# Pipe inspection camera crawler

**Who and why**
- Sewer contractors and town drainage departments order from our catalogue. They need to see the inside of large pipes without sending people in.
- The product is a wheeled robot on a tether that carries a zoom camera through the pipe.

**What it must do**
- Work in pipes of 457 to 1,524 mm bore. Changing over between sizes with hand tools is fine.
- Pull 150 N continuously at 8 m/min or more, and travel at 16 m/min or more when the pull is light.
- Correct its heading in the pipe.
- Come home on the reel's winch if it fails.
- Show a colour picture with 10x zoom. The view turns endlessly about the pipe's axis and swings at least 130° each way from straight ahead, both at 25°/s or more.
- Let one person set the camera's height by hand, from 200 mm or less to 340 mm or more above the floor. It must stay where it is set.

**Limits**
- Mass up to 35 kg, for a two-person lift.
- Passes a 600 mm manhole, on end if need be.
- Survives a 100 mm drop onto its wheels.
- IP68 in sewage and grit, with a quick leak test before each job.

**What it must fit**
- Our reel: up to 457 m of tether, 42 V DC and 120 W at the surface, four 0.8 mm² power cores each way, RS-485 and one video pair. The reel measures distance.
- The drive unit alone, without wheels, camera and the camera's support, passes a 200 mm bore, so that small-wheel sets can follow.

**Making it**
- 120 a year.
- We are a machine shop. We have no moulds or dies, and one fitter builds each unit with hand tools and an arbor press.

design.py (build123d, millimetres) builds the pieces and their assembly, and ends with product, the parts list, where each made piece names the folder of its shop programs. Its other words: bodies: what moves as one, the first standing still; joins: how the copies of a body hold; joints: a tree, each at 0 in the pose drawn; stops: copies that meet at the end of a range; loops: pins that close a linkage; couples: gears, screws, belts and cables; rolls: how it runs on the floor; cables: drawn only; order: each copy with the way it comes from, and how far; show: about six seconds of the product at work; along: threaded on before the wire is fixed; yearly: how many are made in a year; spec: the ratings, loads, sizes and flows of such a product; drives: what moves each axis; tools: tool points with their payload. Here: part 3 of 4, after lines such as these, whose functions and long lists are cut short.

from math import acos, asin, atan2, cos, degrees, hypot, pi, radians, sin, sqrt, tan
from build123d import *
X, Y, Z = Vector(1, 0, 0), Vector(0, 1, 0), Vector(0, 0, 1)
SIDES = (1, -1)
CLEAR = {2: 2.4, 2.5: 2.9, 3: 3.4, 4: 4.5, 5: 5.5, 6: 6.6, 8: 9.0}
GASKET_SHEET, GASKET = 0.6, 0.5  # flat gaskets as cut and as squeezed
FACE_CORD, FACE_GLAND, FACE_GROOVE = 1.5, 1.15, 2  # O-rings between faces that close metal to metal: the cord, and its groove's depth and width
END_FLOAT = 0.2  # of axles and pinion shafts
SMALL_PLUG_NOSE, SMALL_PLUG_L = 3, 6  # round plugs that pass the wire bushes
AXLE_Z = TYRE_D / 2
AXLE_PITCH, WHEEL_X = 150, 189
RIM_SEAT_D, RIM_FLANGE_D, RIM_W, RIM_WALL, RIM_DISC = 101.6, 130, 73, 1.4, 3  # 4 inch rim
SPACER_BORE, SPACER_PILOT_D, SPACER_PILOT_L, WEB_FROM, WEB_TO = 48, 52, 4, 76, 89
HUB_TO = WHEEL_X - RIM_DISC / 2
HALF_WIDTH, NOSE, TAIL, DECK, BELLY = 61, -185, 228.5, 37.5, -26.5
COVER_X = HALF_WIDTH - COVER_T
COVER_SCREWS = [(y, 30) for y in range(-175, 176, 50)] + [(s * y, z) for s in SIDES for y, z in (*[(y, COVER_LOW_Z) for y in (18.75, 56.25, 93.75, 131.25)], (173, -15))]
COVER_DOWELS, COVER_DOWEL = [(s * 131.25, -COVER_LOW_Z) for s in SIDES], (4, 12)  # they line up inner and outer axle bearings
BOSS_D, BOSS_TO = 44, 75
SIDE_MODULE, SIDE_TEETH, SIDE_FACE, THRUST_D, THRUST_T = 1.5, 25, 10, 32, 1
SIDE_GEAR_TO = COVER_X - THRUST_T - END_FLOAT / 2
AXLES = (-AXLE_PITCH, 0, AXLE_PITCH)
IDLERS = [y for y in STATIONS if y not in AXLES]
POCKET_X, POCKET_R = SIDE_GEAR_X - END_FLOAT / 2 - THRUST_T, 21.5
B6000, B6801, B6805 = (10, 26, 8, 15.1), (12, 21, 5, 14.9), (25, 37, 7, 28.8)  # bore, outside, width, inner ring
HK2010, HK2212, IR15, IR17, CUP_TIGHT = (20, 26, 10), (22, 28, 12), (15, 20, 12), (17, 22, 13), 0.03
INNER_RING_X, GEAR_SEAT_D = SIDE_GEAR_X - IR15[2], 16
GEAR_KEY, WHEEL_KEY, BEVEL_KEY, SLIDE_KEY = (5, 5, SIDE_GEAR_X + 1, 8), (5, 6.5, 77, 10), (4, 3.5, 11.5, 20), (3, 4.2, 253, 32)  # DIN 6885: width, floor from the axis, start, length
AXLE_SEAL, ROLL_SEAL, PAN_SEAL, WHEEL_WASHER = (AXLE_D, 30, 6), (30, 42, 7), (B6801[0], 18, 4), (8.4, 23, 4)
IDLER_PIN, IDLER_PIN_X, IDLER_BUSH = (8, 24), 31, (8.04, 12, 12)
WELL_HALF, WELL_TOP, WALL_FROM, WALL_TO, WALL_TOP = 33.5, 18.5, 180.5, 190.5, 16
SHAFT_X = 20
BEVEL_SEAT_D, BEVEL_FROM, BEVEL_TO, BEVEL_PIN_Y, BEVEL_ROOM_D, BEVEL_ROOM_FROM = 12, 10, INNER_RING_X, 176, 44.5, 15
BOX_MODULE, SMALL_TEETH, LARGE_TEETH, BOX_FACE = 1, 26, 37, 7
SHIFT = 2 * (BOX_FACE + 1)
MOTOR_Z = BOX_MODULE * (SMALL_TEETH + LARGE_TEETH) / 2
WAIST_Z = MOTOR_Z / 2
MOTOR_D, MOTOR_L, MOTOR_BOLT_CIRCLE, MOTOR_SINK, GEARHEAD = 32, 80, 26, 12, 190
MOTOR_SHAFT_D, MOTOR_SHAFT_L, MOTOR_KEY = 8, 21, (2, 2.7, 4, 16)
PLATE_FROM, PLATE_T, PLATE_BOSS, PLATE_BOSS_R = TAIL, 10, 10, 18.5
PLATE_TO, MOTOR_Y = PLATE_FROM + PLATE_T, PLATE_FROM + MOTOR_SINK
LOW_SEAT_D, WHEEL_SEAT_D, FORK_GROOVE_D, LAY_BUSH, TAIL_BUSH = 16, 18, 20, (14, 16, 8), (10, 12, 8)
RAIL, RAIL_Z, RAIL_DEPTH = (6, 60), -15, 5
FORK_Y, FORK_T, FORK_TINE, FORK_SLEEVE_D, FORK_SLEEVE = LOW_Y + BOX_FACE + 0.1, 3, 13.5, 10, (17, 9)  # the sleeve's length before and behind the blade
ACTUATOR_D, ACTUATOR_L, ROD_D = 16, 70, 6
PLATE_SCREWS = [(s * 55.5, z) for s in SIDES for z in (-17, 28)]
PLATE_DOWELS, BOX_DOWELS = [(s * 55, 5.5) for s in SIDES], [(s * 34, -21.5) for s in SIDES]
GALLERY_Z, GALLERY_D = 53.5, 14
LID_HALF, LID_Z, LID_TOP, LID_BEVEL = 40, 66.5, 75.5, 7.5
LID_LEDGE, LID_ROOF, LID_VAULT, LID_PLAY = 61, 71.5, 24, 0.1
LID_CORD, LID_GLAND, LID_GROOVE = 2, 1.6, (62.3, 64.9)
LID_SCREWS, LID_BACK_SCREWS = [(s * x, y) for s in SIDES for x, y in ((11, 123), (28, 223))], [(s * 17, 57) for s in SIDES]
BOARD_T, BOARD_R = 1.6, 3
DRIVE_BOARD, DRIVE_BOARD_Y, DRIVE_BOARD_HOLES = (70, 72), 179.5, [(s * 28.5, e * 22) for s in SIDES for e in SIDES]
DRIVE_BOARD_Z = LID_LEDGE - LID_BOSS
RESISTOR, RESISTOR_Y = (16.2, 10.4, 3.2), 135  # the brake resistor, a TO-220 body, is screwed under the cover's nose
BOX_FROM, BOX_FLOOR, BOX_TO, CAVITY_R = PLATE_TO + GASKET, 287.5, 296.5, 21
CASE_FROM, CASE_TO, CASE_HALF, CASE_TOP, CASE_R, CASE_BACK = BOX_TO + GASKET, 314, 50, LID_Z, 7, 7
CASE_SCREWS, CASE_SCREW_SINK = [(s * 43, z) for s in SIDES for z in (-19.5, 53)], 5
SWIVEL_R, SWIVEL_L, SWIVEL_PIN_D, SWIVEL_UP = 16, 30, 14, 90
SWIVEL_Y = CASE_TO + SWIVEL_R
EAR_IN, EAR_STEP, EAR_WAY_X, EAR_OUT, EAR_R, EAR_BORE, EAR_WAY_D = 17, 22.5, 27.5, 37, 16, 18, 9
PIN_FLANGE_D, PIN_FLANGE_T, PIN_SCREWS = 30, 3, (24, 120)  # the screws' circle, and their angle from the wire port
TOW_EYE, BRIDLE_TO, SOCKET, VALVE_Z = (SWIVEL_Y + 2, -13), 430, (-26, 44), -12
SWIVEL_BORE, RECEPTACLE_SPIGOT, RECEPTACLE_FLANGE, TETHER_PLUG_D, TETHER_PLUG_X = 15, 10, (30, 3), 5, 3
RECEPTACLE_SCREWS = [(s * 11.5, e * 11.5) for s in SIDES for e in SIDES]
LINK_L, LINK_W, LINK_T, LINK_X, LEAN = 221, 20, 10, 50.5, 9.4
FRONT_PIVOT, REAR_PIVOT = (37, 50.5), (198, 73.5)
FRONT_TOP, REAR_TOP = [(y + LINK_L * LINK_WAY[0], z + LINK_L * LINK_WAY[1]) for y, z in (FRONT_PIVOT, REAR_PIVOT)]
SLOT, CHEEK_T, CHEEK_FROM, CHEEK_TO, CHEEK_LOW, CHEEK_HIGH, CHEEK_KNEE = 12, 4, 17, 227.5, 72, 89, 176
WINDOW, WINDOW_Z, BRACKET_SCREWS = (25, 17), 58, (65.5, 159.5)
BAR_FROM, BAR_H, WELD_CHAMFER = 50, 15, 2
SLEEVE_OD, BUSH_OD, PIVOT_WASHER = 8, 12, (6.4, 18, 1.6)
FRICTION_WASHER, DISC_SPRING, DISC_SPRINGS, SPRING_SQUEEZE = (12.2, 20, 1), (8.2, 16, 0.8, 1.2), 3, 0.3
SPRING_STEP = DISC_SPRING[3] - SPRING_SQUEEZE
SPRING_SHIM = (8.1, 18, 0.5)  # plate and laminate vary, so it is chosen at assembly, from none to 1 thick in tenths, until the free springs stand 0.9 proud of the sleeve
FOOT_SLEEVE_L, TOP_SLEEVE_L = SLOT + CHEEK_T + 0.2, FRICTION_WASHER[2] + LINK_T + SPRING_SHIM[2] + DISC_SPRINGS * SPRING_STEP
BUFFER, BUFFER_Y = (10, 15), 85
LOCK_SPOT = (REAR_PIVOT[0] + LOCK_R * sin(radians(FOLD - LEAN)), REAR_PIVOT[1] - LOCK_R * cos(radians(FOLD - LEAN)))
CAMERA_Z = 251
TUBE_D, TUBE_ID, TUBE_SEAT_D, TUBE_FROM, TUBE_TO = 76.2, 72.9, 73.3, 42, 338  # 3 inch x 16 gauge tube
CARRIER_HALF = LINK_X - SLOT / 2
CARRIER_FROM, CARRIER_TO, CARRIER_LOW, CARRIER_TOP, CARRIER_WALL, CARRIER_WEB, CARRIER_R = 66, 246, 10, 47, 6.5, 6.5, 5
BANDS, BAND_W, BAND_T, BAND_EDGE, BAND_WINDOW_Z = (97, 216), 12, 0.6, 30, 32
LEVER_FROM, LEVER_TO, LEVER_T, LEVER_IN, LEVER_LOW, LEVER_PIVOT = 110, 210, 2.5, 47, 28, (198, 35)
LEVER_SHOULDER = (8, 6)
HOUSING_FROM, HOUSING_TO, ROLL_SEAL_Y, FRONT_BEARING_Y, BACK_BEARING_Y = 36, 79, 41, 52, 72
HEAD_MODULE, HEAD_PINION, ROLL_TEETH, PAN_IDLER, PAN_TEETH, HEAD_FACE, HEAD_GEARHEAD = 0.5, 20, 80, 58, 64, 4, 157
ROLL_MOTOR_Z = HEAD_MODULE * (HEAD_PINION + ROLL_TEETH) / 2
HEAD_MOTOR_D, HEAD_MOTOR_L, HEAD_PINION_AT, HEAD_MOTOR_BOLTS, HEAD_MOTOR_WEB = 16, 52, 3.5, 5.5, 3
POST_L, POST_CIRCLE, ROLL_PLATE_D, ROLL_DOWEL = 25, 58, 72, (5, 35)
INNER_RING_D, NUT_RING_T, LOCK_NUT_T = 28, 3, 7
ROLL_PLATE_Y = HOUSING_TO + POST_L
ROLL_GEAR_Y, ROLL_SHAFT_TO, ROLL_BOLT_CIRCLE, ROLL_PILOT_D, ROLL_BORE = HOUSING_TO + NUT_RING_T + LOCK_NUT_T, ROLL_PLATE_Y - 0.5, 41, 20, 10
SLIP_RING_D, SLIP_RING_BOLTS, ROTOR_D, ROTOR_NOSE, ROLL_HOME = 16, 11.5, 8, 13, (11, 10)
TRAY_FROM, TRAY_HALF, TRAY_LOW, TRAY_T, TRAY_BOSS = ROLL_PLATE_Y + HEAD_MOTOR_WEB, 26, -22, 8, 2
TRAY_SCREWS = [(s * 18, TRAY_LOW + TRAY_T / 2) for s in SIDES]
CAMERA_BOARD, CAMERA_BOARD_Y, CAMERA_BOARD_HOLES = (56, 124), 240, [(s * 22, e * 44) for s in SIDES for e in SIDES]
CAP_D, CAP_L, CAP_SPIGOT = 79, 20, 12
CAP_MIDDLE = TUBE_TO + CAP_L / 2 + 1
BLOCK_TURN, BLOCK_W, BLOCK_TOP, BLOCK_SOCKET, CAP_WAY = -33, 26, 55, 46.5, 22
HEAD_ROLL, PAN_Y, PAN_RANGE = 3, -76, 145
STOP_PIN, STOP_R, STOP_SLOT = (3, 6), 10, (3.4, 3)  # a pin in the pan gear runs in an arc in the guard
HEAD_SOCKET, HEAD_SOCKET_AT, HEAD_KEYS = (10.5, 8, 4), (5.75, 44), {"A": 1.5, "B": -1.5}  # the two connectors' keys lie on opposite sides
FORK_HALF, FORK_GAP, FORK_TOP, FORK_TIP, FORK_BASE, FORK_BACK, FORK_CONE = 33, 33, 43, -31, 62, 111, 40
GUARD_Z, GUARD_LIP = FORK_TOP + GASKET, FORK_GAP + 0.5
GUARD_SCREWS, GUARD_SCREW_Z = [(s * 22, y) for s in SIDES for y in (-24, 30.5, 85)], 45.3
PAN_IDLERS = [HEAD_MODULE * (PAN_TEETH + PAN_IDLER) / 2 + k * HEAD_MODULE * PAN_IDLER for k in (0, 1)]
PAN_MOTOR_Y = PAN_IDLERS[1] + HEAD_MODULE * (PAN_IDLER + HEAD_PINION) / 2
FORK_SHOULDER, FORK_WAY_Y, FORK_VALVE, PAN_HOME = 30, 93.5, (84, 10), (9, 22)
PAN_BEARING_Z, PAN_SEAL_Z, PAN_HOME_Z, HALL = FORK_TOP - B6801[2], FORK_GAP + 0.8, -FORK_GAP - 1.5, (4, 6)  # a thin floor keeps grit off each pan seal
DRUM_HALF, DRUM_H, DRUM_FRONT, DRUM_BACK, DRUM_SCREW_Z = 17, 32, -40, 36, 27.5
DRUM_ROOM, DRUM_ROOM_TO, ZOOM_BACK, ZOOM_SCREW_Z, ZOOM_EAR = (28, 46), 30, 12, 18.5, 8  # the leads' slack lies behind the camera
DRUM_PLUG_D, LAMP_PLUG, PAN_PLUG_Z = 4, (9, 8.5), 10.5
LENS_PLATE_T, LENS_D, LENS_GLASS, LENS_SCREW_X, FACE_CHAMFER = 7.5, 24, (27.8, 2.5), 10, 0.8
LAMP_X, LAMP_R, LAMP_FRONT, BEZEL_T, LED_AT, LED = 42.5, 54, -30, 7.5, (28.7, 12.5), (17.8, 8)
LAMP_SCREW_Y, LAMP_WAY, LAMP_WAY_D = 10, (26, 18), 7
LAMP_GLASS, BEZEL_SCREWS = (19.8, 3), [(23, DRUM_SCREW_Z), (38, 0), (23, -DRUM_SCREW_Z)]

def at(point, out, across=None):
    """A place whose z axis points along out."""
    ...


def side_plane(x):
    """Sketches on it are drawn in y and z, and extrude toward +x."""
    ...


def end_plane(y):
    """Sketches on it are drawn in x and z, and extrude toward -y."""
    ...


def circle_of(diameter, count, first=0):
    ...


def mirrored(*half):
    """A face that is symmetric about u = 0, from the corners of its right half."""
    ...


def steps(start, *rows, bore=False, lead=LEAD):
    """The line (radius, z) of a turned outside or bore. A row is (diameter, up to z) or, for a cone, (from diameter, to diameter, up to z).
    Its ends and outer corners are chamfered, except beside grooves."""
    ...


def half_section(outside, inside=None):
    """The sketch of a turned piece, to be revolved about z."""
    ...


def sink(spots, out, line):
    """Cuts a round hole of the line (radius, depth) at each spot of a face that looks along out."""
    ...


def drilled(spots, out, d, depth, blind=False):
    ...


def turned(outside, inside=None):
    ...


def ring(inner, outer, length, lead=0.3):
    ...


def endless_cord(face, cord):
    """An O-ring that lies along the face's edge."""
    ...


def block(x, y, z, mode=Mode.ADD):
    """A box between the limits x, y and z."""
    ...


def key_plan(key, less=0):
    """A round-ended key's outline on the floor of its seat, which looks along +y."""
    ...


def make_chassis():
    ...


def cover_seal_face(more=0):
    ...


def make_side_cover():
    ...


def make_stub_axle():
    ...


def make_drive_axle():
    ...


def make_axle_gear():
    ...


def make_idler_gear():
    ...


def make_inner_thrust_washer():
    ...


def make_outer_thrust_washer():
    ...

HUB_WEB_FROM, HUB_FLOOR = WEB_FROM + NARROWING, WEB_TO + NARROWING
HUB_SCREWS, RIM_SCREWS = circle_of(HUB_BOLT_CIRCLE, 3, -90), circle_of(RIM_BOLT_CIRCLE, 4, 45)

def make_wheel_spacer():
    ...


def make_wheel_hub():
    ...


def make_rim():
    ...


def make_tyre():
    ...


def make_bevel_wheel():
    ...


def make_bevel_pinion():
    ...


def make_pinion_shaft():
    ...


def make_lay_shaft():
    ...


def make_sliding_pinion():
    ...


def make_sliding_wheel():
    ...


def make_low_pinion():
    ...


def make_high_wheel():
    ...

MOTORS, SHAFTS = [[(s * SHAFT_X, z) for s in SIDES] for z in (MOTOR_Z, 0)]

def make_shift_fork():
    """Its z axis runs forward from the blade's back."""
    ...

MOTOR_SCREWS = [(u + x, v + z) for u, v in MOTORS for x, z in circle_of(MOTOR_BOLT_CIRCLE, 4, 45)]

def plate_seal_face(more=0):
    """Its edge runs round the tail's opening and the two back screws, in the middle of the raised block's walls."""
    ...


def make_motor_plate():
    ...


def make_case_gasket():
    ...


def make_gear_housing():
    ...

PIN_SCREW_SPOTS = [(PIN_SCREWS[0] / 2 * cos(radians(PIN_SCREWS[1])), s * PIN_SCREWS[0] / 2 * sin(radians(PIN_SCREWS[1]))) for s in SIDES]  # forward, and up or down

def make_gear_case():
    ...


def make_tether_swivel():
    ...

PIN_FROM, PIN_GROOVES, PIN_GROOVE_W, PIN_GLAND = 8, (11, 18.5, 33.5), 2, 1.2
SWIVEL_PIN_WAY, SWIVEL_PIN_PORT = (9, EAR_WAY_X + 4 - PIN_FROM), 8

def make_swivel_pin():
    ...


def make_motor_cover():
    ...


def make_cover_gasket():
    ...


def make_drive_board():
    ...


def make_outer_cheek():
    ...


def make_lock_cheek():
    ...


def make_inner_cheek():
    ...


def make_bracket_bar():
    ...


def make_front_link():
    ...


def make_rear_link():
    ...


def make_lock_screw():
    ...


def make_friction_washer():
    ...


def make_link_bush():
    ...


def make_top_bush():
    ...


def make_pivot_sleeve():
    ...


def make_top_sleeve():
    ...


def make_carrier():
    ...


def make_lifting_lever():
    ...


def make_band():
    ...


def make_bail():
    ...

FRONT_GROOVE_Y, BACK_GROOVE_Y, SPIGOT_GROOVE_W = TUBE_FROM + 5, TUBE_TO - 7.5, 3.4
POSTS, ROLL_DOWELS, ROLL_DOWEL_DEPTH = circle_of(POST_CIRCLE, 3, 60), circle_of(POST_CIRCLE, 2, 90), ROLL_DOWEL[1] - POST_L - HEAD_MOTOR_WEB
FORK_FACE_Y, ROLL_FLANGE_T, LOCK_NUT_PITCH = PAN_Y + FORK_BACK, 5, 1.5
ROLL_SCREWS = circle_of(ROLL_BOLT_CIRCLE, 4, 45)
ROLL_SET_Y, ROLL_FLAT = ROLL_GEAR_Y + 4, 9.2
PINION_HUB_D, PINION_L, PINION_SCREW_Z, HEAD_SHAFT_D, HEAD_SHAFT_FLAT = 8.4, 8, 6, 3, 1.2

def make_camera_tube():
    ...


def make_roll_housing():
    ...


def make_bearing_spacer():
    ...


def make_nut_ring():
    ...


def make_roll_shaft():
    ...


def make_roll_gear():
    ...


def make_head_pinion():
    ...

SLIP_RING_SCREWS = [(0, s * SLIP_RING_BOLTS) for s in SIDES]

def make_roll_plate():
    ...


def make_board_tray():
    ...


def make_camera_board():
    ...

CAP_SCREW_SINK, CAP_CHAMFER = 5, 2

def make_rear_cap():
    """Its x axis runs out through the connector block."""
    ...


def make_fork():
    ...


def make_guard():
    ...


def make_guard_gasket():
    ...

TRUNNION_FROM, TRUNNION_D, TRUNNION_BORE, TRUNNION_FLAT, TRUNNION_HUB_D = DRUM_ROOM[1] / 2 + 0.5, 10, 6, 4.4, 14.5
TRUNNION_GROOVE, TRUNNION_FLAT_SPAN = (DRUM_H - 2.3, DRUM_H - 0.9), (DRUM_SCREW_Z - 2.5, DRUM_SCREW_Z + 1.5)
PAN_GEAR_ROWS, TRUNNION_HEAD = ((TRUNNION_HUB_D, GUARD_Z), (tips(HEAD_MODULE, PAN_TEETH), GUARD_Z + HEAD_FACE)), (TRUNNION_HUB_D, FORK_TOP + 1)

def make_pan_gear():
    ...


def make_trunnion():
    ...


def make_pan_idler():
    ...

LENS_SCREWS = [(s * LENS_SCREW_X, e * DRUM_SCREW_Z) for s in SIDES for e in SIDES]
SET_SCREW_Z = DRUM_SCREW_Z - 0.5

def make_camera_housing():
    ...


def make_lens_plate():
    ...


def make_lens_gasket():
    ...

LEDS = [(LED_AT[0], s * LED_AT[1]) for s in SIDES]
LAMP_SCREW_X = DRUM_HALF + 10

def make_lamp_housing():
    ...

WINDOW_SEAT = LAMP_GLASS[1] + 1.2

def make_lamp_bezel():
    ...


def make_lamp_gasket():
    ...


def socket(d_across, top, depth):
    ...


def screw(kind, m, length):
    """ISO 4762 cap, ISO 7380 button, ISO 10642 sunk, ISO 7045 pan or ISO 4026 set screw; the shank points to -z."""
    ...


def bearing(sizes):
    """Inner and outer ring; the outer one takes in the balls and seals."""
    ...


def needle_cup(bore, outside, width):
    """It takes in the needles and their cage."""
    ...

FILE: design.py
def lip_seal(bore, outside, width):
    """Its open side, at z = 0, faces the water."""
    line = lambda *corners: [(bore / 2 + u * (outside - bore) / 12, v * width / 7) for u, v in corners]
    return turned(line((5.6, 0), (6, 0.4), (6, 7)), line((4.5, 0), (4.5, 5), (2, 5), (1.5, 1), (0, 1.5), (0.5, 5.5), (0, 7)))


def o_ring(bore, cord):
    with BuildPart() as piece:
        Torus((bore + cord) / 2, cord / 2)
    return piece.part


def dowel(d, length):
    return turned(steps(0, (d, length), lead=0.1 * d))


def parallel_key(key):
    with BuildPart() as piece:
        extrude(key_plan(key), key[0])
    return piece.part


def shoulder_screw(m, thread_l, d, length, head_d, head_l):
    """Its shoulder seats on z = 0."""
    with BuildPart() as piece:
        revolve(half_section(steps(-thread_l, (m, 0), (d, length), (head_d, length + head_l), lead=0.3)), Axis.Z)
        socket(d / 2, length + head_l, 0.6 * head_l)
    return piece.part


def make_disc_spring():
    """As high as it is when free, about z = 0."""
    bore, outside, t, high = DISC_SPRING
    return turned([(outside / 2, high / 2 - t), (outside / 2, high / 2)], [(bore / 2, -high / 2), (bore / 2, t - high / 2)])


def make_e_clip():
    with BuildPart() as clip:
        add(ring(9, 18.5, 1.1, 0))
        block((-3.8, 3.8), (-10, 0), (0, 2), Mode.SUBTRACT)
    return clip.part


def make_drive_motor():
    with BuildPart() as motor:
        revolve(half_section(steps(-MOTOR_L, (MOTOR_D - 2, -37), (MOTOR_D, 0), (11.8, 2))), Axis.Z)
        drilled([(0, 0, 2)], Z, MOTOR_SHAFT_D + 0.06, 16)
        drilled([(x, y, 0) for x, y in circle_of(MOTOR_BOLT_CIRCLE, 4, 45)], Z, 3, 7)
    return motor.part


def make_drive_motor_shaft():
    with BuildPart() as shaft:
        revolve(half_section(steps(-13.5, (MOTOR_SHAFT_D, MOTOR_SHAFT_L), lead=0.3)), Axis.Z)
        extrude(key_plan(MOTOR_KEY), MOTOR_KEY[0])
    return shaft.part


def make_head_motor_shaft():
    end = HEAD_PINION_AT + PINION_L
    with BuildPart() as shaft:
        revolve(half_section(steps(-6, (HEAD_SHAFT_D, end), lead=0.3)), Axis.Z)
        block((HEAD_SHAFT_FLAT, HEAD_SHAFT_D), (-HEAD_SHAFT_D, HEAD_SHAFT_D), (HEAD_PINION_AT, end), Mode.SUBTRACT)
    return shaft.part


ROD_FROM, ROD_TO = -SHIFT - 14, FORK_Y - PLATE_FROM


def make_actuator():
    bore = ROD_D / 2 + 0.03
    return turned(steps(-ACTUATOR_L, (ACTUATOR_D, 0), (10, PLATE_T)), [(0, -ACTUATOR_L), (0, ROD_FROM - 0.5), (bore, ROD_FROM - 0.5), (bore, PLATE_T)])


def make_actuator_rod():
    return turned(steps(ROD_FROM, (ROD_D, ROD_TO), lead=0.3), [(0, ROD_FROM), (0, ROD_TO - 8), (1.5, ROD_TO - 8), (1.5, ROD_TO)])


def make_head_motor():
    with BuildPart() as motor:
        revolve(half_section(steps(-HEAD_MOTOR_L, (HEAD_MOTOR_D, 0), (6, 1.5), lead=0.3)), Axis.Z)
        drilled([(0, 0, 1.5)], Z, 3.04, 8)
        drilled([(0, s * HEAD_MOTOR_BOLTS, 0) for s in SIDES], Z, 2, 4.5)
    return motor.part


def make_slip_ring():
    with BuildPart() as stator:
        revolve(half_section(steps(-2.5, (SLIP_RING_D, 24)), [(4.05, -2.5), (4.05, 18), (0, 18), (0, 24)]), Axis.Z)
        with BuildSketch():
            SlotOverall(2 * SLIP_RING_BOLTS + 6, 7, rotation=90)
            Circle(SLIP_RING_D / 2 - 1, mode=Mode.SUBTRACT)
        extrude(amount=2)
        drilled([(x, y, 2) for x, y in SLIP_RING_SCREWS], Z, CLEAR[2.5], 2)
    return stator.part


def make_lock_nut():
    with BuildPart() as nut:
        add(ring(B6805[0], 38, LOCK_NUT_T, 0.5))
        with PolarLocations(19, 4, 45):
            Box(4, 5, 20, mode=Mode.SUBTRACT)
    return nut.part


def connector(thread, thread_l, flange, barrel, barrel_l, pins):
    """A bulkhead receptacle with a keyed mouth; its thread or spigot points to -z."""
    with BuildPart() as piece:
        revolve(half_section(steps(-thread_l, (thread, 0), (flange, 3), (barrel, barrel_l))), Axis.Z)
        drilled([(0, 0, barrel_l)], Z, barrel - 3, 7)
        block((-0.8, 0.8), (barrel / 2 - 2.3, barrel / 2 - 1), (barrel_l - 7, barrel_l - 1))
        with Locations(*[(x, y, barrel_l - 7) for x, y in circle_of(barrel * 0.45, pins)]):
            Cylinder(barrel / 30, 5, align=(Align.CENTER, Align.CENTER, Align.MIN))
    return piece.part


def small_plug(d):
    """A round push-fit plug; its keyed nose points to -z."""
    with BuildPart() as plug:
        revolve(half_section(steps(-SMALL_PLUG_NOSE, (d - 1, 0), (d, SMALL_PLUG_L), lead=0.2)), Axis.Z)
        block((d / 2 - 0.8, d / 2 - 0.2), (-0.3, 0.3), (0.3 - SMALL_PLUG_NOSE, 0))
    return plug.part


TETHER_SOCKETS = [at((0, s * TETHER_PLUG_X, -RECEPTACLE_SPIGOT), -Z, X) for s in SIDES]
DRUM_SOCKETS = [at((x, ZOOM_BACK, z), Y, Z) for x, z in (*[(s * LAMP_PLUG[0], s * LAMP_PLUG[1]) for s in SIDES], (0, PAN_PLUG_Z))]


def make_tether_receptacle():
    side, t = RECEPTACLE_FLANGE
    with BuildPart() as piece:
        add(connector(SWIVEL_BORE - 0.1, RECEPTACLE_SPIGOT, 28, 25, 22, 12))
        extrude(mirrored((side / 2, -side / 2, 3), (side / 2, side / 2, 3)), t, dir=Z)
        drilled([(x, y, t) for x, y in RECEPTACLE_SCREWS], Z, CLEAR[3], t)
        add([place * small_plug(TETHER_PLUG_D) for place in TETHER_SOCKETS], mode=Mode.SUBTRACT)
    return piece.part


def make_brake_resistor():
    long, wide, high = RESISTOR
    with BuildPart() as piece:
        block((-high, long - high), (-wide / 2, wide / 2), (0, high))
        drilled([(0, 0, high)], Z, CLEAR[3], high)
    return piece.part


PLUG_ELBOW, PLUG_TAIL = 23.5, 28


def make_camera_plug():
    with BuildPart() as plug:
        revolve(half_section(steps(5, (15, 17), (14, 31)), [(6, 5), (6, 13), (0, 13), (0, 31)]), Axis.Z)
        with Locations(at((0, 0, PLUG_ELBOW), Y)):
            add(Solid.revolve(half_section(steps(0, (12, 20), (12, 8, PLUG_TAIL))), 360, Axis.Z))
    return plug.part


def make_fill_valve():
    with BuildPart() as valve:
        revolve(half_section(steps(-6, (6, 0), (6.5, 9), (8.5, 15))), Axis.Z)
        with BuildSketch():
            RegularPolygon(4.5, 6, major_radius=False)
        extrude(amount=4)
        socket(3, 15, 1)
    return valve.part


def make_zoom_camera():
    seat_y, reach = DRUM_FRONT - GASKET, ZOOM_SCREW_Z + 3.5
    with BuildPart() as camera:
        extrude(end_plane(ZOOM_BACK) * mirrored((13.5, -15, 2), (13.5, 15, 2)), ZOOM_BACK - DRUM_FRONT - 6, dir=-Y)
        with Locations(at((0, DRUM_FRONT + 1, 0), Y)):
            Cylinder(12, 6, align=(Align.CENTER, Align.CENTER, Align.MIN))
        for s in SIDES:
            block((-4, 4), (seat_y, seat_y + ZOOM_EAR), (s * (LENS_GLASS[0] / 2 + 0.5), s * reach))
        sink([(0, DRUM_FRONT + 1, 0)], -Y, [(10, 0), (6, 3)])
        drilled([(0, seat_y, s * ZOOM_SCREW_Z) for s in SIDES], -Y, CLEAR[2.5], ZOOM_EAR)
        add([place * small_plug(DRUM_PLUG_D) for place in DRUM_SOCKETS], mode=Mode.SUBTRACT)
    return camera.part


def make_led_cluster():
    with BuildPart() as led:
        revolve(half_section(steps(0, (LED[0], LED[1]), lead=0.3)), Axis.Z)
        sink([(0, 0, LED[1])], Z, [(8, 0), (5, 4)])
        with Locations(*[(x, y, LED[1] - 4) for x, y in circle_of(5.6, 3, 90)]):
            Sphere(1.6)
    return led.part


def make_head_socket(key="A"):
    (wide, long, high), x = HEAD_SOCKET, HEAD_KEYS[key]
    with BuildPart() as piece:
        block((-wide / 2, wide / 2), (0, long), (0, high))
        block((0.75 - wide / 2, wide / 2 - 0.75), (long / 2, long), (0.6, high - 0.6), Mode.SUBTRACT)
        block((x - 0.5, x + 0.5), (long / 2, long), (0, 1), Mode.SUBTRACT)
    return piece.part


def make_head_plug(key="A"):
    (wide, long, high), x = HEAD_SOCKET, HEAD_KEYS[key]
    with BuildPart() as piece:
        block((0.77 - wide / 2, wide / 2 - 0.77), (long / 2, long + 3), (0.62, high - 0.62))
        block((x - 0.45, x + 0.45), (long / 2, long + 3), (0.1, 1))
    return piece.part


WIRE_BUSHES = {"Plate bush": (GALLERY_D, GALLERY_D + 1, PLATE_T), "Swivel bush": (8, SWIVEL_PIN_WAY[0], 11), "Pin bush": (7, SWIVEL_PIN_PORT, 3.5), "Port bush": (8, EAR_WAY_D, 14),
               "Trunnion bush": (5, TRUNNION_BORE, TRUNNION_HEAD[1] - TRUNNION_FROM + 0.5), "Lamp bush": (6, LAMP_WAY_D, 7)}


# Places

BODY = Pos(0, 0, AXLE_Z)
CAMERA = Pos(0, 0, AXLE_Z + CAMERA_Z)
ROLLED = CAMERA * Rot(0, HEAD_ROLL, 0)
HEAD = ROLLED * Pos(0, PAN_Y, 0)
ENDWISE = at((0, 0, 0), Y, Z)
ON_END, ON_SIDE = lambda y: Location(end_plane(y)), lambda x: Location(side_plane(x))
CAP = CAMERA * Rot(0, BLOCK_TURN, 0) * ENDWISE
SWIVEL = BODY * Pos(0, SWIVEL_Y, WAIST_Z)
WHEELS = [(s, y) for s in SIDES for y in AXLES[::2]]
HALVES = [HEAD, HEAD * Rot(0, 180, 0)]
HEAD_MOTORS = [CAMERA * at((0, TRAY_FROM, ROLL_MOTOR_Z), -Y, Z), HEAD * at((0, PAN_MOTOR_Y, FORK_TOP - HEAD_MOTOR_WEB), Z, Y)]
HEAD_SHAFTS = [place * Rot(0, 0, 180 / HEAD_PINION + turn) for place, turn in zip(HEAD_MOTORS, (HEAD_ROLL * ROLL_TEETH / HEAD_PINION, 0))]
PIVOTS = [(s, p) for s in SIDES for p in (FRONT_PIVOT, REAR_PIVOT)]
TOPS = [(s, p) for s in SIDES for p in (FRONT_TOP, REAR_TOP)]


def side(s, y=0, z=0, x=0):
    """On the left (1) or right (-1) of the chassis, with z pointing outward and y up."""
    return BODY * at((s * x, y, z), s * X, s * Y)


def endwise(x, z, y=0):
    return BODY * Pos(x, y, z) * ENDWISE

def link_place(s, pivot):
    return BODY * Pos(s * LINK_X - LINK_T / 2, *pivot) * Rot(-LEAN, 0, 0) * ON_SIDE(0)


if __name__ == "__main__":
    stub_axle, drive_axle, axle_gear, idler_gear = make_stub_axle(), make_drive_axle(), make_axle_gear(), make_idler_gear()
    side_cover, side_seal, spacer, hub, rim, tyre = make_side_cover(), endless_cord(cover_seal_face(), FACE_CORD), make_wheel_spacer(), make_wheel_hub(), make_rim(), make_tyre()
    bevel_wheel, bevel_pinion, pinion_shaft, drive_motor = make_bevel_wheel(), make_bevel_pinion(), make_pinion_shaft(), make_drive_motor()
    sliding_pinion, sliding_wheel, low_pinion, high_wheel = make_sliding_pinion(), make_sliding_wheel(), make_low_pinion(), make_high_wheel()
    inner_cheek, outer_cheek, bar, front_link, rear_link = make_inner_cheek(), make_outer_cheek(), make_bracket_bar(), make_front_link(), make_rear_link()
    bush, top_bush, sleeve, top_sleeve, band, swivel_pin, e_clip = make_link_bush(), make_top_bush(), make_pivot_sleeve(), make_top_sleeve(), make_band(), make_swivel_pin(), make_e_clip()
    lay_shaft, case_gasket, friction_washer, disc_spring = make_lay_shaft(), make_case_gasket(), make_friction_washer(), make_disc_spring()
    lever_screw, buffer = shoulder_screw(6, 7, *LEVER_SHOULDER, 13, 3), turned(steps(-6, (4, 0), BUFFER))
    head_motor, head_pinion, pan_idler, guard, guard_gasket = make_head_motor(), make_head_pinion(), make_pan_idler(), make_guard(), make_guard_gasket()
    lamp_housing, lamp_bezel, lamp_gasket, led, valve = make_lamp_housing(), make_lamp_bezel(), make_lamp_gasket(), make_led_cluster(), make_fill_valve()
    b6000, b6801, b6805 = [bearing(b) for b in (B6000, B6801, B6805)]
    hk2010, hk2212, ir15, ir17, inner_thrust, outer_thrust = needle_cup(*HK2010), needle_cup(*HK2212), ring(*IR15), ring(*IR17), make_inner_thrust_washer(), make_outer_thrust_washer()
    pan_seal, tether_plug, drum_plug = lip_seal(*PAN_SEAL), small_plug(TETHER_PLUG_D), small_plug(DRUM_PLUG_D)
    axle_seal, idler_pin, idler_bush, lay_bush, tail_bush = lip_seal(*AXLE_SEAL), dowel(*IDLER_PIN), ring(*IDLER_BUSH), ring(*LAY_BUSH, 0.2), ring(*TAIL_BUSH, 0.2)
    gear_key, wheel_key, bevel_key, slide_key = [parallel_key(key) for key in (GEAR_KEY, WHEEL_KEY, BEVEL_KEY, SLIDE_KEY)]
    motor_shaft, head_shaft, head_socket, head_plug = make_drive_motor_shaft(), make_head_motor_shaft(), make_head_socket(), make_head_plug()
    washer, shim, seal_washer, wheel_washer = ring(*PIVOT_WASHER, 0), ring(*SPRING_SHIM, 0), ring(4.5, 7, 1, 0), ring(*WHEEL_WASHER)
    post, lamp_glass, hall, magnet = ring(4.3, 8, POST_L), turned(steps(0, LAMP_GLASS, lead=0.2)), dowel(*HALL), dowel(3, 2)
    wire_bush = {name: ring(inner, outer - 0.06, length, 0.15) for name, (inner, outer, length) in WIRE_BUSHES.items()}
    bevel_pin, cover_dowel, plate_dowel, idler_dowel, roll_dowel = ring(1.8, 3.04, 16, 0.2), dowel(*COVER_DOWEL), dowel(4, 16), dowel(3, 8), dowel(*ROLL_DOWEL)
    rings = {size: o_ring(*size) for size in ((11, 1.5), (15, 1.5), (69, 2.5), (8, 1), (9, 1.5), (4, 1.5), (17, 1.5))}
    bolt = {size: screw(*size) for size in (("sunk", 2, 6), ("sunk", 2, 12), ("sunk", 3, 10), ("sunk", 3, 12), ("sunk", 4, 12), ("sunk", 4, 20), ("cap", 2.5, 5), ("cap", 2.5, 12), ("cap", 3, 8), ("cap", 3, 10),
                                            ("cap", 3, 16), ("cap", 4, 35), ("cap", 5, 20), ("cap", 5, 25), ("cap", 5, 80), ("cap", 6, 65), ("cap", 8, 20), ("button", 4, 16), ("button", 6, 20),
                                            ("button", 6, 22), ("button", 8, 16), ("pan", 3, 6), ("set", 2, 3), ("set", 3, 12), ("set", 4, 6))}
    on_axles = lambda x: [side(s, y, 0, x) for s in SIDES for y in AXLES]
    roll_bearings, pan_bearings = [CAMERA * Pos(0, y, 0) * ENDWISE for y in (FRONT_BEARING_Y, BACK_BEARING_Y)], [h * Pos(0, 0, PAN_BEARING_Z) for h in HALVES]
    roll_plate, slip_ring = CAMERA * Pos(0, ROLL_PLATE_Y, 0) * ENDWISE, CAMERA * Pos(0, TRAY_FROM, 0) * ENDWISE
    drive_board, camera_board = BODY * Pos(0, DRIVE_BOARD_Y, DRIVE_BOARD_Z) * Rot(0, 180, 0), CAMERA * Pos(0, CAMERA_BOARD_Y, TRAY_LOW + TRAY_T + TRAY_BOSS)
    bezels, lens_plate = [h * ON_END(LAMP_FRONT - GASKET) for h in HALVES], HEAD * ON_END(DRUM_FRONT - GASKET)
    socket_place = BODY * at((SOCKET[0], CASE_TO, SOCKET[1]), Y, Z) * Rot(0, 0, 180)
    swivel_pins, head_plugs = [SWIVEL * at((0, 0, 0), s * X, -Y) for s in SIDES], [HEAD * Pos(s * HEAD_SOCKET_AT[0], HEAD_SOCKET_AT[1], -FORK_TOP - HEAD_SOCKET[2]) for s in SIDES]
    receptacle, resistor = SWIVEL * Pos(0, SWIVEL_L, 0) * ENDWISE, BODY * Pos(0, RESISTOR_Y, LID_LEDGE) * Rot(0, 180, 0)
    cheek_x = [s * (LINK_X + (SLOT + CHEEK_T) / 2) - CHEEK_T / 2 for s in SIDES]

    assembly = Compound(children=[
        BODY * make_chassis(),  # Chassis-1
        *[side(s, x=COVER_X + FACE_GLAND / 2) * side_seal for s in SIDES],  # Side seal
        *[side(s, x=COVER_X) * side_cover for s in SIDES],  # Side cover
        *[side(s, y, z, HALF_WIDTH) * bolt["sunk", 4, 12] for s in SIDES for y, z in COVER_SCREWS],  # Cover screw
        *[side(s, y, z, HALF_WIDTH - COVER_DOWEL[1]) * cover_dowel for s in SIDES for y, z in COVER_DOWELS],  # Cover dowel
        *[place * ir15 for place in on_axles(INNER_RING_X)],  # Axle bearing inner ring
        *[place * hk2010 for place in on_axles(POCKET_X - HK2010[2])],  # Axle bearing outer ring
        *[place * ir17 for place in on_axles(SIDE_GEAR_TO)],  # Wheel bearing inner ring
        *[place * hk2212 for place in on_axles(COVER_X)],  # Wheel bearing outer ring
        *[place * inner_thrust for place in on_axles(POCKET_X)],  # Inner thrust washer
        *[place * outer_thrust for place in on_axles(COVER_X - THRUST_T)],  # Outer thrust washer
        *[side(s, y, 0, BOSS_TO) * Rot(180, 0, 0) * axle_seal for s in SIDES for y in AXLES],  # Axle seal
        *[side(s, y) * stub_axle for s in SIDES for y in AXLES[:2]],  # Stub axle
        *[side(s, AXLE_PITCH) * drive_axle for s in SIDES],  # Drive axle
        *[side(s, y) * gear_key for s in SIDES for y in AXLES],  # Gear key
        *[side(s, y) * axle_gear for s in SIDES for y in AXLES],  # Axle gear
        *[side(s, y, 0, IDLER_PIN_X) * idler_pin for s in SIDES for y in IDLERS],  # Idler pin
        *[side(s, y, 0, POCKET_X + END_FLOAT / 2) * idler_bush for s in SIDES for y in IDLERS],  # Idler bush
        *[side(s, y) * idler_gear for s in SIDES for y in IDLERS],  # Idler gear
        *[side(s, y) * wheel_key for s, y in WHEELS],  # Wheel key
        *[side(s, y) * spacer for s, y in WHEELS],  # Wheel spacer
        *[side(s, y) * hub for s, y in WHEELS],  # Wheel hub
        *[side(s, y) * Pos(u, v, HUB_FLOOR) * bolt["cap", 6, 65] for s, y in WHEELS for u, v in HUB_SCREWS],  # Hub screw
        *[side(s, y, 0, WEB_TO) * wheel_washer for s, y in WHEELS],  # Wheel washer
        *[side(s, y, 0, WEB_TO + WHEEL_WASHER[2]) * bolt["cap", 8, 20] for s, y in WHEELS],  # Wheel bolt
        *[side(s, y, 0, WHEEL_X) * rim for s, y in WHEELS],  # Rim
        *[side(s, y, 0, WHEEL_X) * tyre for s, y in WHEELS],  # Tyre
        *[side(s, y) * Pos(u, v, HUB_TO + RIM_DISC) * bolt["button", 8, 16] for s, y in WHEELS for u, v in RIM_SCREWS],  # Rim screw
        *[side(s, AXLE_PITCH, 0, SHAFT_X) * bevel_wheel for s in SIDES],  # Bevel wheel
        *[side(s, AXLE_PITCH) * bevel_key for s in SIDES],  # Bevel key
        *[side(s, AXLE_PITCH, 0, BEVEL_FROM - 1.12) * e_clip for s in SIDES],  # Bevel clip
        *[endwise(s * SHAFT_X, 0, AXLE_PITCH) * bevel_pinion for s in SIDES],  # Bevel pinion
        *[BODY * Pos(s * SHAFT_X, BEVEL_PIN_Y, -8) * bevel_pin for s in SIDES],  # Bevel pin
        *[endwise(s * SHAFT_X, 0) * pinion_shaft for s in SIDES],  # Pinion shaft
        *[endwise(x, z) * Rot(0, 0, turn) * slide_key for x, z in SHAFTS for turn in (0, 180)],  # Slide key
        *[endwise(s * SHAFT_X, 0, WALL_TO - B6000[2]) * b6000[0] for s in SIDES],  # Pinion bearing inner ring
        *[endwise(s * SHAFT_X, 0, WALL_TO - B6000[2]) * b6000[1] for s in SIDES],  # Pinion bearing outer ring
        *[endwise(s * SHAFT_X, 0, PLATE_FROM) * b6801[0] for s in SIDES],  # Plate bearing inner ring
        *[endwise(s * SHAFT_X, 0, PLATE_FROM) * b6801[1] for s in SIDES],  # Plate bearing outer ring
        *[endwise(x, z, TAIL - 7) * plate_dowel for x, z in PLATE_DOWELS],  # Plate dowel
        *[endwise(x, z, BOX_FROM - 9) * plate_dowel for x, z in BOX_DOWELS],  # Housing dowel
        BODY * ON_END(PLATE_FROM + FACE_GLAND / 2) * endless_cord(plate_seal_face(), FACE_CORD),  # Plate seal-1
        BODY * make_motor_plate(),  # Motor plate-1
        endwise(0, GALLERY_Z, PLATE_FROM) * wire_bush["Plate bush"],  # Plate bush-1
        *[endwise(x, z, PLATE_TO) * bolt["cap", 5, 20] for x, z in PLATE_SCREWS],  # Plate screw
        *[endwise(s * SHAFT_X, MOTOR_Z, MOTOR_Y) * drive_motor for s in SIDES],  # Drive motor
        *[endwise(s * SHAFT_X, MOTOR_Z, MOTOR_Y) * motor_shaft for s in SIDES],  # Drive motor shaft
        *[endwise(x, z, PLATE_TO + PLATE_BOSS) * bolt["sunk", 3, 12] for x, z in MOTOR_SCREWS],  # Motor screw
        *[endwise(x, z, y) * lay_bush for y in (MOTOR_Y, BOX_FLOOR) for x, z in MOTORS],  # Lay bush
        *[endwise(x, z, BOX_FLOOR) * tail_bush for x, z in SHAFTS],  # Tail bush
        *[endwise(x, z) * lay_shaft for x, z in MOTORS],  # Lay shaft
        *[endwise(x, z) * Rot(0, 0, 180 / SMALL_TEETH) * low_pinion for x, z in MOTORS],  # Low pinion
        *[endwise(x, z) * high_wheel for x, z in MOTORS],  # High wheel
        *[endwise(s * SHAFT_X, 0) * sliding_pinion for s in SIDES],  # Sliding pinion
        *[endwise(s * SHAFT_X, 0) * sliding_wheel for s in SIDES],  # Sliding wheel
        endwise(0, WAIST_Z, PLATE_FROM) * make_actuator(),  # Shift actuator-1
        endwise(0, WAIST_Z, PLATE_FROM) * make_actuator_rod(),  # Shift rod-1
        endwise(0, RAIL_Z, PLATE_TO - RAIL_DEPTH) * dowel(*RAIL),  # Shift rail-1
        BODY * ON_END(FORK_Y + FORK_T) * make_shift_fork(),  # Shift fork-1
        endwise(0, WAIST_Z, FORK_Y + FORK_T) * bolt["cap", 3, 10],  # Fork screw-1
        BODY * Pos(0, 0, sum(LID_GROOVE) / 2) * make_cover_gasket(),  # Cover gasket-1
        BODY * make_motor_cover(),  # Motor cover-1
        *[BODY * Pos(x, y, LID_TOP) * bolt["button", 4, 16] for x, y in LID_SCREWS],  # Foot screw
        *[endwise(x, z, PLATE_TO) * bolt["sunk", 4, 20] for x, z in LID_BACK_SCREWS],  # Back screw
        drive_board * make_drive_board(),  # Drive board-1
        *[drive_board * Pos(x, y, BOARD_T) * bolt["pan", 3, 6] for x, y in DRIVE_BOARD_HOLES],  # Board screw
        resistor * make_brake_resistor(),  # Brake resistor-1
        resistor * Pos(0, 0, RESISTOR[2]) * bolt["cap", 3, 8],  # Resistor screw-1
        *[BODY * ON_END(y) * case_gasket for y in (BOX_FROM, CASE_FROM)],  # Case gasket
        BODY * make_gear_housing(),  # Gear housing-1
        BODY * make_gear_case(),  # Gear case-1
        *[endwise(x, z, CASE_TO - CASE_SCREW_SINK) * bolt["cap", 5, 80] for x, z in CASE_SCREWS],  # Case screw
        SWIVEL * make_tether_swivel(),  # Tether swivel-1
        *[place * swivel_pin for place in swivel_pins],  # Swivel pin
        *[place * Pos(u, v, EAR_OUT + PIN_FLANGE_T) * bolt["cap", 3, 10] for place in swivel_pins for u, v in PIN_SCREW_SPOTS],  # Pin screw
        *[place * Pos(0, 0, PIN_FROM - 0.5) * wire_bush["Swivel bush"] for place in swivel_pins],  # Swivel bush
        *[place * at((SWIVEL_PIN_WAY[0] / 2, 0, EAR_WAY_X), X) * wire_bush["Pin bush"] for place in swivel_pins],  # Pin bush
        *[SWIVEL * at((s * EAR_WAY_X, -EAR_BORE / 2 - 0.5, 0), -Y) * wire_bush["Port bush"] for s in SIDES],  # Port bush
        *[place * Pos(0, 0, z + PIN_GROOVE_W / 2) * rings[11, 1.5] for place in swivel_pins for z in PIN_GROOVES[:2]],  # Swivel seal
        *[place * Pos(0, 0, PIN_GROOVES[2] + PIN_GROOVE_W / 2) * rings[15, 1.5] for place in swivel_pins],  # Ear seal
        receptacle * make_tether_receptacle(),  # Tether receptacle-1
        receptacle * Pos(0, 0, -FACE_GLAND / 2) * rings[15, 1.5],  # Receptacle seal-1
        *[receptacle * Pos(u, v, RECEPTACLE_FLANGE[1]) * bolt["cap", 3, 10] for u, v in RECEPTACLE_SCREWS],  # Receptacle screw
        receptacle * TETHER_SOCKETS[0] * tether_plug,  # Power plug-1
        receptacle * TETHER_SOCKETS[1] * tether_plug,  # Signal plug-1
        socket_place * connector(12, 8, 17, 12, 13, 8),  # Camera socket-1
        socket_place * make_camera_plug(),  # Camera plug-1
        endwise(0, VALVE_Z, CASE_TO) * valve,  # Fill valve-1
        *[BODY * Pos(s * LINK_X, 0, DECK) * bar for s in SIDES],  # Bracket bar
        *[BODY * ON_SIDE(s * (LINK_X - (SLOT + CHEEK_T) / 2) - CHEEK_T / 2) * inner_cheek for s in SIDES],  # Inner cheek
        BODY * ON_SIDE(cheek_x[0]) * outer_cheek,  # Outer cheek-1
        BODY * ON_SIDE(cheek_x[1]) * make_lock_cheek(),  # Lock cheek-1
        *[BODY * Pos(s * LINK_X, y, DECK + BAR_H) * bolt["cap", 5, 25] for s in SIDES for y in BRACKET_SCREWS],  # Bracket screw
        *[BODY * Pos(s * LINK_X, BUFFER_Y, DECK + BAR_H) * buffer for s in SIDES],  # Buffer
        *[link_place(s, FRONT_PIVOT) * front_link for s in SIDES],  # Front link
        *[link_place(s, REAR_PIVOT) * rear_link for s in SIDES],  # Rear link
        *[side(s, *p, CARRIER_HALF) * bush for s, p in PIVOTS],  # Link bush
        *[side(s, *p, CARRIER_HALF) * sleeve for s, p in PIVOTS],  # Pivot sleeve
        *[side(s, *p, CARRIER_HALF + FOOT_SLEEVE_L) * bolt["button", 6, 20] for s, p in PIVOTS],  # Pivot screw
        *[side(s, *p, CARRIER_HALF) * top_bush for s, p in TOPS],  # Top bush
        *[side(s, *p, CARRIER_HALF) * top_sleeve for s, p in TOPS],  # Top sleeve
        *[side(s, *p, CARRIER_HALF) * friction_washer for s, p in TOPS],  # Friction washer
        *[side(s, *p, LINK_X + LINK_T / 2) * shim for s, p in TOPS],  # Spring shim
        *[side(s, *p, LINK_X + LINK_T / 2 + SPRING_SHIM[2] + (k + 0.5) * SPRING_STEP) * Rot(180 * (k + 1), 0, 0) * disc_spring for s, p in TOPS for k in range(DISC_SPRINGS)],  # Disc spring
        *[side(s, *p, CARRIER_HALF + TOP_SLEEVE_L) * washer for s, p in TOPS],  # Pivot washer
        *[side(s, *p, CARRIER_HALF + TOP_SLEEVE_L + PIVOT_WASHER[2]) * bolt["button", 6, 22] for s, p in TOPS],  # Top screw
        side(-1, *LOCK_SPOT, CARRIER_HALF + SLOT + CHEEK_T) * make_lock_screw(),  # Lock screw-1
        CAMERA * make_carrier(),  # Carrier-1
        CAMERA * make_lifting_lever(),  # Lifting lever-1
        *[CAMERA * at((s * CARRIER_HALF, *LEVER_PIVOT), s * X) * lever_screw for s in SIDES],  # Lever screw
        *[CAMERA * Pos(0, y, 0) * Rot(0, 0, turn) * band for y, turn in zip(BANDS, (0, 180))],  # Band clamp
        CAMERA * Pos(0, 0, CARRIER_TOP) * make_bail(),  # Bail-1
        CAMERA * ENDWISE * make_camera_tube(),  # Camera tube-1
        CAMERA * ENDWISE * make_roll_housing(),  # Roll housing-1
        *[CAMERA * Pos(0, y + SPIGOT_GROOVE_W / 2, 0) * ENDWISE * rings[69, 2.5] for y in (FRONT_GROOVE_Y, BACK_GROOVE_Y)],  # Tube seal
        CAMERA * at((0, ROLL_SEAL_Y, 0), Y) * lip_seal(*ROLL_SEAL),  # Roll seal-1
        *[place * b6805[0] for place in roll_bearings],  # Roll bearing inner ring
        *[place * b6805[1] for place in roll_bearings],  # Roll bearing outer ring
        ROLLED * ENDWISE * make_roll_shaft(),  # Roll shaft-1
        ROLLED * Pos(0, FORK_FACE_Y - 3, 0) * ENDWISE * rings[17, 1.5],  # Pilot seal-1
        *[ROLLED * ENDWISE * Pos(u, v, FORK_FACE_Y + ROLL_FLANGE_T) * bolt["sunk", 4, 12] for u, v in ROLL_SCREWS],  # Flange screw
        ROLLED * ENDWISE * make_bearing_spacer(),  # Bearing spacer-1
        ROLLED * ENDWISE * make_nut_ring(),  # Nut ring-1
        ROLLED * Pos(0, HOUSING_TO + NUT_RING_T, 0) * ENDWISE * make_lock_nut(),  # Lock nut-1
        ROLLED * ENDWISE * make_roll_gear(),  # Roll gear-1
        ROLLED * Pos(0, ROLL_SET_Y, ROLL_FLAT + 6) * bolt["set", 4, 6],  # Roll gear screw-1
        *[place * magnet for place in (ROLLED * ENDWISE * Pos(*ROLL_HOME, ROLL_SHAFT_TO - 2), HEAD * Pos(*PAN_HOME, -DRUM_H))],  # Home magnet
        *[place * hall for place in (roll_plate * Pos(*ROLL_HOME, 0), HEAD * Pos(*PAN_HOME, PAN_HOME_Z - HALL[1]))],  # Home switch
        *[CAMERA * ENDWISE * Pos(u, v, HOUSING_TO) * post for u, v in POSTS],  # Post
        *[CAMERA * ENDWISE * Pos(u, v, HOUSING_TO - ROLL_DOWEL_DEPTH) * roll_dowel for u, v in ROLL_DOWELS],  # Roll dowel
        roll_plate * make_roll_plate(),  # Roll plate-1
        *[roll_plate * Pos(u, v, HEAD_MOTOR_WEB) * bolt["cap", 4, 35] for u, v in POSTS],  # Post screw
        *[place * head_motor for place in HEAD_MOTORS],  # Head motor
        *[place * head_shaft for place in HEAD_SHAFTS],  # Head motor shaft
        *[place * Pos(0, 0, HEAD_PINION_AT) * head_pinion for place in HEAD_SHAFTS],  # Head pinion
        *[place * at((HEAD_SHAFT_FLAT + 3, 0, HEAD_PINION_AT + PINION_SCREW_Z), X) * bolt["set", 2, 3] for place in HEAD_SHAFTS],  # Pinion screw
        *[place * Pos(0, s * HEAD_MOTOR_BOLTS, HEAD_MOTOR_WEB) * bolt["sunk", 2, 6] for place in HEAD_MOTORS for s in SIDES],  # Head motor screw
        slip_ring * make_slip_ring(),  # Slip ring-1
        slip_ring * turned(steps(-ROTOR_NOSE, (ROTOR_D, 17.5))),  # Slip ring rotor-1
        slip_ring * Pos(0, 0, -ROTOR_NOSE) * ring(ROTOR_D - 0.2, ROLL_BORE + 0.2, 9, 0.3),  # Rotor sleeve-1
        *[slip_ring * Pos(u, v, 2) * bolt["cap", 2.5, 5] for u, v in SLIP_RING_SCREWS],  # Slip ring screw
        CAMERA * make_board_tray(),  # Board tray-1
        *[CAMERA * at((x, ROLL_PLATE_Y, z), -Y) * bolt["sunk", 3, 10] for x, z in TRAY_SCREWS],  # Tray screw
        camera_board * make_camera_board(),  # Camera board-1
        *[camera_board * Pos(x, y, BOARD_T) * bolt["pan", 3, 6] for x, y in CAMERA_BOARD_HOLES],  # Board screw
        CAP * make_rear_cap(),  # Rear cap-1
        *[CAMERA * at((x, TUBE_TO + CAP_L - CAP_SCREW_SINK, z), Y) * seal_washer for x, z in TRAY_SCREWS],  # Seal washer
        *[CAMERA * at((x, TUBE_TO + CAP_L - CAP_SCREW_SINK + 1, z), Y) * bolt["cap", 4, 35] for x, z in TRAY_SCREWS],  # Cap screw
        CAP * at((BLOCK_TOP, 0, CAP_MIDDLE), X) * screw("set", 10, 4.5),  # Way plug-1
        CAP * at((BLOCK_SOCKET, 0, TUBE_TO), -Z) * turned(steps(-5, (10, 0), (15, 12), (14, 32), (14, 9, 44)), steps(-5, (6, 44), bore=True)),  # Lead gland-1
        HEAD * make_fork(),  # Fork-1
        HEAD * at((FORK_HALF - 2, *FORK_VALVE), X) * valve,  # Fill valve-2
        head_plugs[0] * head_socket,  # Head socket-1
        head_plugs[0] * head_plug,  # Head plug-1
        head_plugs[1] * make_head_socket("B"),  # Video socket-1
        head_plugs[1] * make_head_plug("B"),  # Video plug-1
        *[h * Pos(0, 0, FORK_TOP) * guard_gasket for h in HALVES],  # Guard gasket
        *[h * guard for h in HALVES],  # Guard
        *[h * Pos(x, y, GUARD_SCREW_Z) * bolt["cap", 3, 8] for h in HALVES for x, y in GUARD_SCREWS],  # Guard screw
        *[h * Pos(0, 0, PAN_SEAL_Z) * pan_seal for h in HALVES],  # Pan seal
        *[place * b6801[0] for place in pan_bearings],  # Pan bearing inner ring
        *[place * b6801[1] for place in pan_bearings],  # Pan bearing outer ring
        HEAD * make_pan_gear(),  # Pan gear-1
        HEAD * Pos(0, -STOP_R, GUARD_Z + HEAD_FACE - STOP_PIN[1] / 2) * dowel(*STOP_PIN),  # Stop pin-1
        HEAD * Rot(180, 0, 0) * make_trunnion(),  # Trunnion-1
        HEAD * at((0, 0, 0.5 - TRUNNION_FROM), -Z) * wire_bush["Trunnion bush"],  # Trunnion bush-1
        *[h * Pos(0, 0, sum(TRUNNION_GROOVE) / 2) * rings[8, 1] for h in HALVES],  # Trunnion seal
        *[HEAD * at((TRUNNION_FLAT + 12, 0, s * SET_SCREW_Z), X) * bolt["set", 3, 12] for s in SIDES],  # Trunnion screw
        *[HEAD * Pos(0, y, FORK_TOP - 3.5) * idler_dowel for y in PAN_IDLERS],  # Pan idler pin
        *[HEAD * Pos(0, y, 0) * Rot(0, 0, 90 + turn) * pan_idler for y, turn in zip(PAN_IDLERS, (180 / PAN_IDLER, 0))],  # Pan idler
        HEAD * make_camera_housing(),  # Camera housing-1
        HEAD * make_zoom_camera(),  # Zoom camera-1
        *[HEAD * at((0, DRUM_FRONT - GASKET + ZOOM_EAR, s * ZOOM_SCREW_Z), Y) * bolt["cap", 2.5, 12] for s in SIDES],  # Zoom screw
        *[HEAD * place * drum_plug for place in DRUM_SOCKETS[:2]],  # Lamp plug
        HEAD * DRUM_SOCKETS[2] * drum_plug,  # Pan plug-1
        HEAD * ON_END(DRUM_FRONT) * make_lens_gasket(),  # Lens gasket-1
        lens_plate * make_lens_plate(),  # Lens plate-1
        lens_plate * turned(steps(0, LENS_GLASS, lead=0.2)),  # Lens window-1

        *[lens_plate * Pos(x, z, LENS_PLATE_T - 3) * bolt["cap", 3, 10] for x, z in LENS_SCREWS],  # Lens screw
        *[h * lamp_housing for h in HALVES],  # Lamp housing
        *[h * at((DRUM_ROOM[0] / 2, LAMP_WAY[1], 0), X) * wire_bush["Lamp bush"] for h in HALVES],  # Lamp bush
        *[h * at((DRUM_HALF + FACE_GLAND / 2, LAMP_WAY[1], 0), X) * rings[9, 1.5] for h in HALVES],  # Lamp seal
        *[HEAD * at((DRUM_HALF + FACE_GLAND / 2, 0, s * SET_SCREW_Z), X) * rings[4, 1.5] for s in SIDES],  # Screw seal
        *[h * at((LAMP_SCREW_X, LAMP_SCREW_Y, s * DRUM_SCREW_Z), X) * bolt["cap", 3, 16] for h in HALVES for s in SIDES],  # Lamp screw
        *[h * at((x, LAMP_FRONT + LED[1], z), -Y) * led for h in HALVES for x, z in LEDS],  # LED cluster
        *[h * ON_END(LAMP_FRONT) * lamp_gasket for h in HALVES],  # Lamp gasket
        *[place * Pos(x, z, 0) * lamp_glass for place in bezels for x, z in LEDS],  # Lamp window
        *[place * Pos(x, z, (LAMP_GLASS[1] + WINDOW_SEAT) / 2) * rings[17, 1.5] for place in bezels for x, z in LEDS],  # Window seal
        *[place * lamp_bezel for place in bezels],  # Lamp bezel
        *[place * Pos(x, z, BEZEL_T) * bolt["sunk", 2, 12] for place in bezels for x, z in BEZEL_SCREWS],  # Bezel screw
    ])


# The product

def of(piece, *numbers):
    return [f"{piece}-{n}" for n in numbers]


def run(piece, first, count):
    return of(piece, *range(first, first + count))


def rings_of(piece, *numbers):
    return of(f"{piece} inner ring", *numbers) + of(f"{piece} outer ring", *numbers)


def spot(place, x, y, z):
    return [round(v, 3) for v in (place * Pos(x, y, z)).position]


def way(place, x, y, z):
    return [round(v, 5) for v in (place * Pos(x, y, z)).position - place.position]


def made(name, material, finish):
    return {name: {"folder": name.lower().replace(" ", "_"), "material": material, "finish": finish}}


def bought(name, what, finish="stainless steel", **more):
    return {name: {"bought": what, "finish": finish, **more}}


def thread(male, d, pitch, start, end):
    return {"male": male, "d": d, "pitch": pitch, "from": list(start), "to": list(end)}


ALUMINIUM, STAINLESS, TURNED_STAINLESS, GEAR_STEEL = "aluminium 6061-T6", "stainless steel 304", "stainless steel 303", "case-hardening steel 16MnCr5"
SILVER, BLACK = "aluminium", "#1d1d20 paint"
MADE = {
    (ALUMINIUM, SILVER): ["Chassis", "Side cover", "Wheel hub", "Motor plate", "Motor cover", "Gear housing", "Gear case", "Tether swivel", "Carrier", "Roll housing", "Roll plate", "Board tray", "Lamp bezel", "Guard"],
    (ALUMINIUM, BLACK): ["Rear cap", "Fork", "Camera housing", "Lens plate"],
    (ALUMINIUM, "#343638 paint"): ["Lamp housing"],
    (STAINLESS, "stainless steel"): ["Inner cheek", "Outer cheek", "Lock cheek", "Bracket bar", "Front link", "Rear link", "Lifting lever", "Camera tube"],
    (TURNED_STAINLESS, "stainless steel"): ["Swivel pin", "Pivot sleeve", "Top sleeve", "Bearing spacer", "Nut ring"],
    ("stainless steel 420", "stainless steel"): ["Stub axle", "Drive axle", "Roll shaft", "Pan gear", "Trunnion"],  # as the shafts of sewage pumps: hardened, and ground where seals run
    (GEAR_STEEL, "steel"): ["Axle gear", "Idler gear", "Low pinion", "High wheel", "Sliding pinion", "Sliding wheel"],
    ("alloy steel 42CrMo4", "steel"): ["Pinion shaft", "Lay shaft"],
    ("brass C360", "brass"): ["Wheel spacer", "Roll gear", "Head pinion", "Pan idler"],
    ("phosphor bronze", "bronze"): ["Shift fork", "Lock screw", "Inner thrust washer", "Outer thrust washer"],
    ("acetal (POM)", "black plastic"): ["Link bush", "Top bush"],
    ("phenolic laminate", "#4a3220 plastic"): ["Friction washer"],
    ("rubber NBR", "black rubber"): ["Case gasket", "Guard gasket", "Lens gasket", "Lamp gasket"],
    ("FR4", "green plastic"): ["Drive board", "Camera board"],
}
# Screws and the roll nut are set with medium threadlocker, the lock screw excepted; gears and bushes are packed with grease.
STANDARD = {
    "Cover screw": "ISO10642 M4x12", "Hub screw": "ISO4762 M6x65", "Wheel bolt": "ISO4762 M8x20", "Rim screw": "ISO7380 M8x16", "Plate screw": "ISO4762 M5x20", "Motor screw": "ISO10642 M3x12",
    "Pin screw": "ISO4762 M3x10", "Pinion screw": "ISO4026 M2x3", "Fork screw": "ISO4762 M3x10", "Foot screw": "ISO7380 M4x16", "Back screw": "ISO10642 M4x20", "Board screw": "ISO7045 M3x6", "Case screw": "ISO4762 M5x80",
    "Bracket screw": "ISO4762 M5x25", "Pivot screw": "ISO7380 M6x20", "Flange screw": "ISO10642 M4x12", "Roll gear screw": "ISO4026 M4x6", "Post screw": "ISO4762 M4x35",
    "Head motor screw": "ISO10642 M2x6", "Slip ring screw": "ISO4762 M2.5x5", "Tray screw": "ISO10642 M3x10", "Cap screw": "ISO4762 M4x35", "Guard screw": "ISO4762 M3x8",
    "Trunnion screw": "ISO4026 M3x12", "Zoom screw": "ISO4762 M2.5x12", "Lens screw": "ISO4762 M3x10", "Lamp screw": "ISO4762 M3x16", "Bezel screw": "ISO10642 M2x12",
    "Top screw": "ISO7380 M6x22", "Receptacle screw": "ISO4762 M3x10", "Resistor screw": "ISO4762 M3x8",
    "Cover dowel": "ISO2338 4x12", "Plate dowel": "ISO2338 4x16", "Housing dowel": "ISO2338 4x16", "Roll dowel": "ISO2338 5x35", "Pan idler pin": "ISO2338 3x8", "Stop pin": "ISO2338 3x6",
    "Bevel clip": "DIN6799 9", "Home magnet": "MAGNET 3x2",
    **{f"{name} bearing {half} ring": f"BEARING {size}" for name, size in (("Pinion", 6000), ("Plate", 6801), ("Roll", 6805), ("Pan", 6801)) for half in ("inner", "outer")},
}
O_RINGS = {"Swivel seal": "11x1.5", "Ear seal": "15x1.5", "Receptacle seal": "15x1.5", "Tube seal": "69x2.5", "Pilot seal": "17x1.5", "Trunnion seal": "8x1", "Lamp seal": "9x1.5", "Screw seal": "4x1.5"}
WHEEL = "4.10-4 knobby tubeless tyre on a 4 inch steel rim, four bolts"
DRIVE_MOTOR = f"brushless motor 32 mm, 36 V 30 W 6000 rpm, with Hall sensors and {GEARHEAD}:1 ceramic-pin gearhead for 6 N m (7.5 peak), keyed 8x21 shaft"
HEAD_MOTOR = f"DC motor 16 mm, 12 V 2 W 3000 rpm, with encoder, {HEAD_GEARHEAD}:1 gearhead for 0.3 N m (0.4 peak) and slip clutch"
ACTUATOR = "linear actuator 16 mm, 24 V 4 W, 18 mm stroke, 250 N at 3 mm/s (350 peak), self-locking screw, with position potentiometer"
SLIP_RING = "capsule slip ring, 12 ways, 2 A, gold contacts"
HEAD_CONNECTOR = "keyed 7-way wire-to-wire connector, 1.25 mm pitch, 50 V 1 A"

pieces = {name: piece for (material, finish), names in MADE.items() for n in names for name, piece in made(n, material, finish).items()}
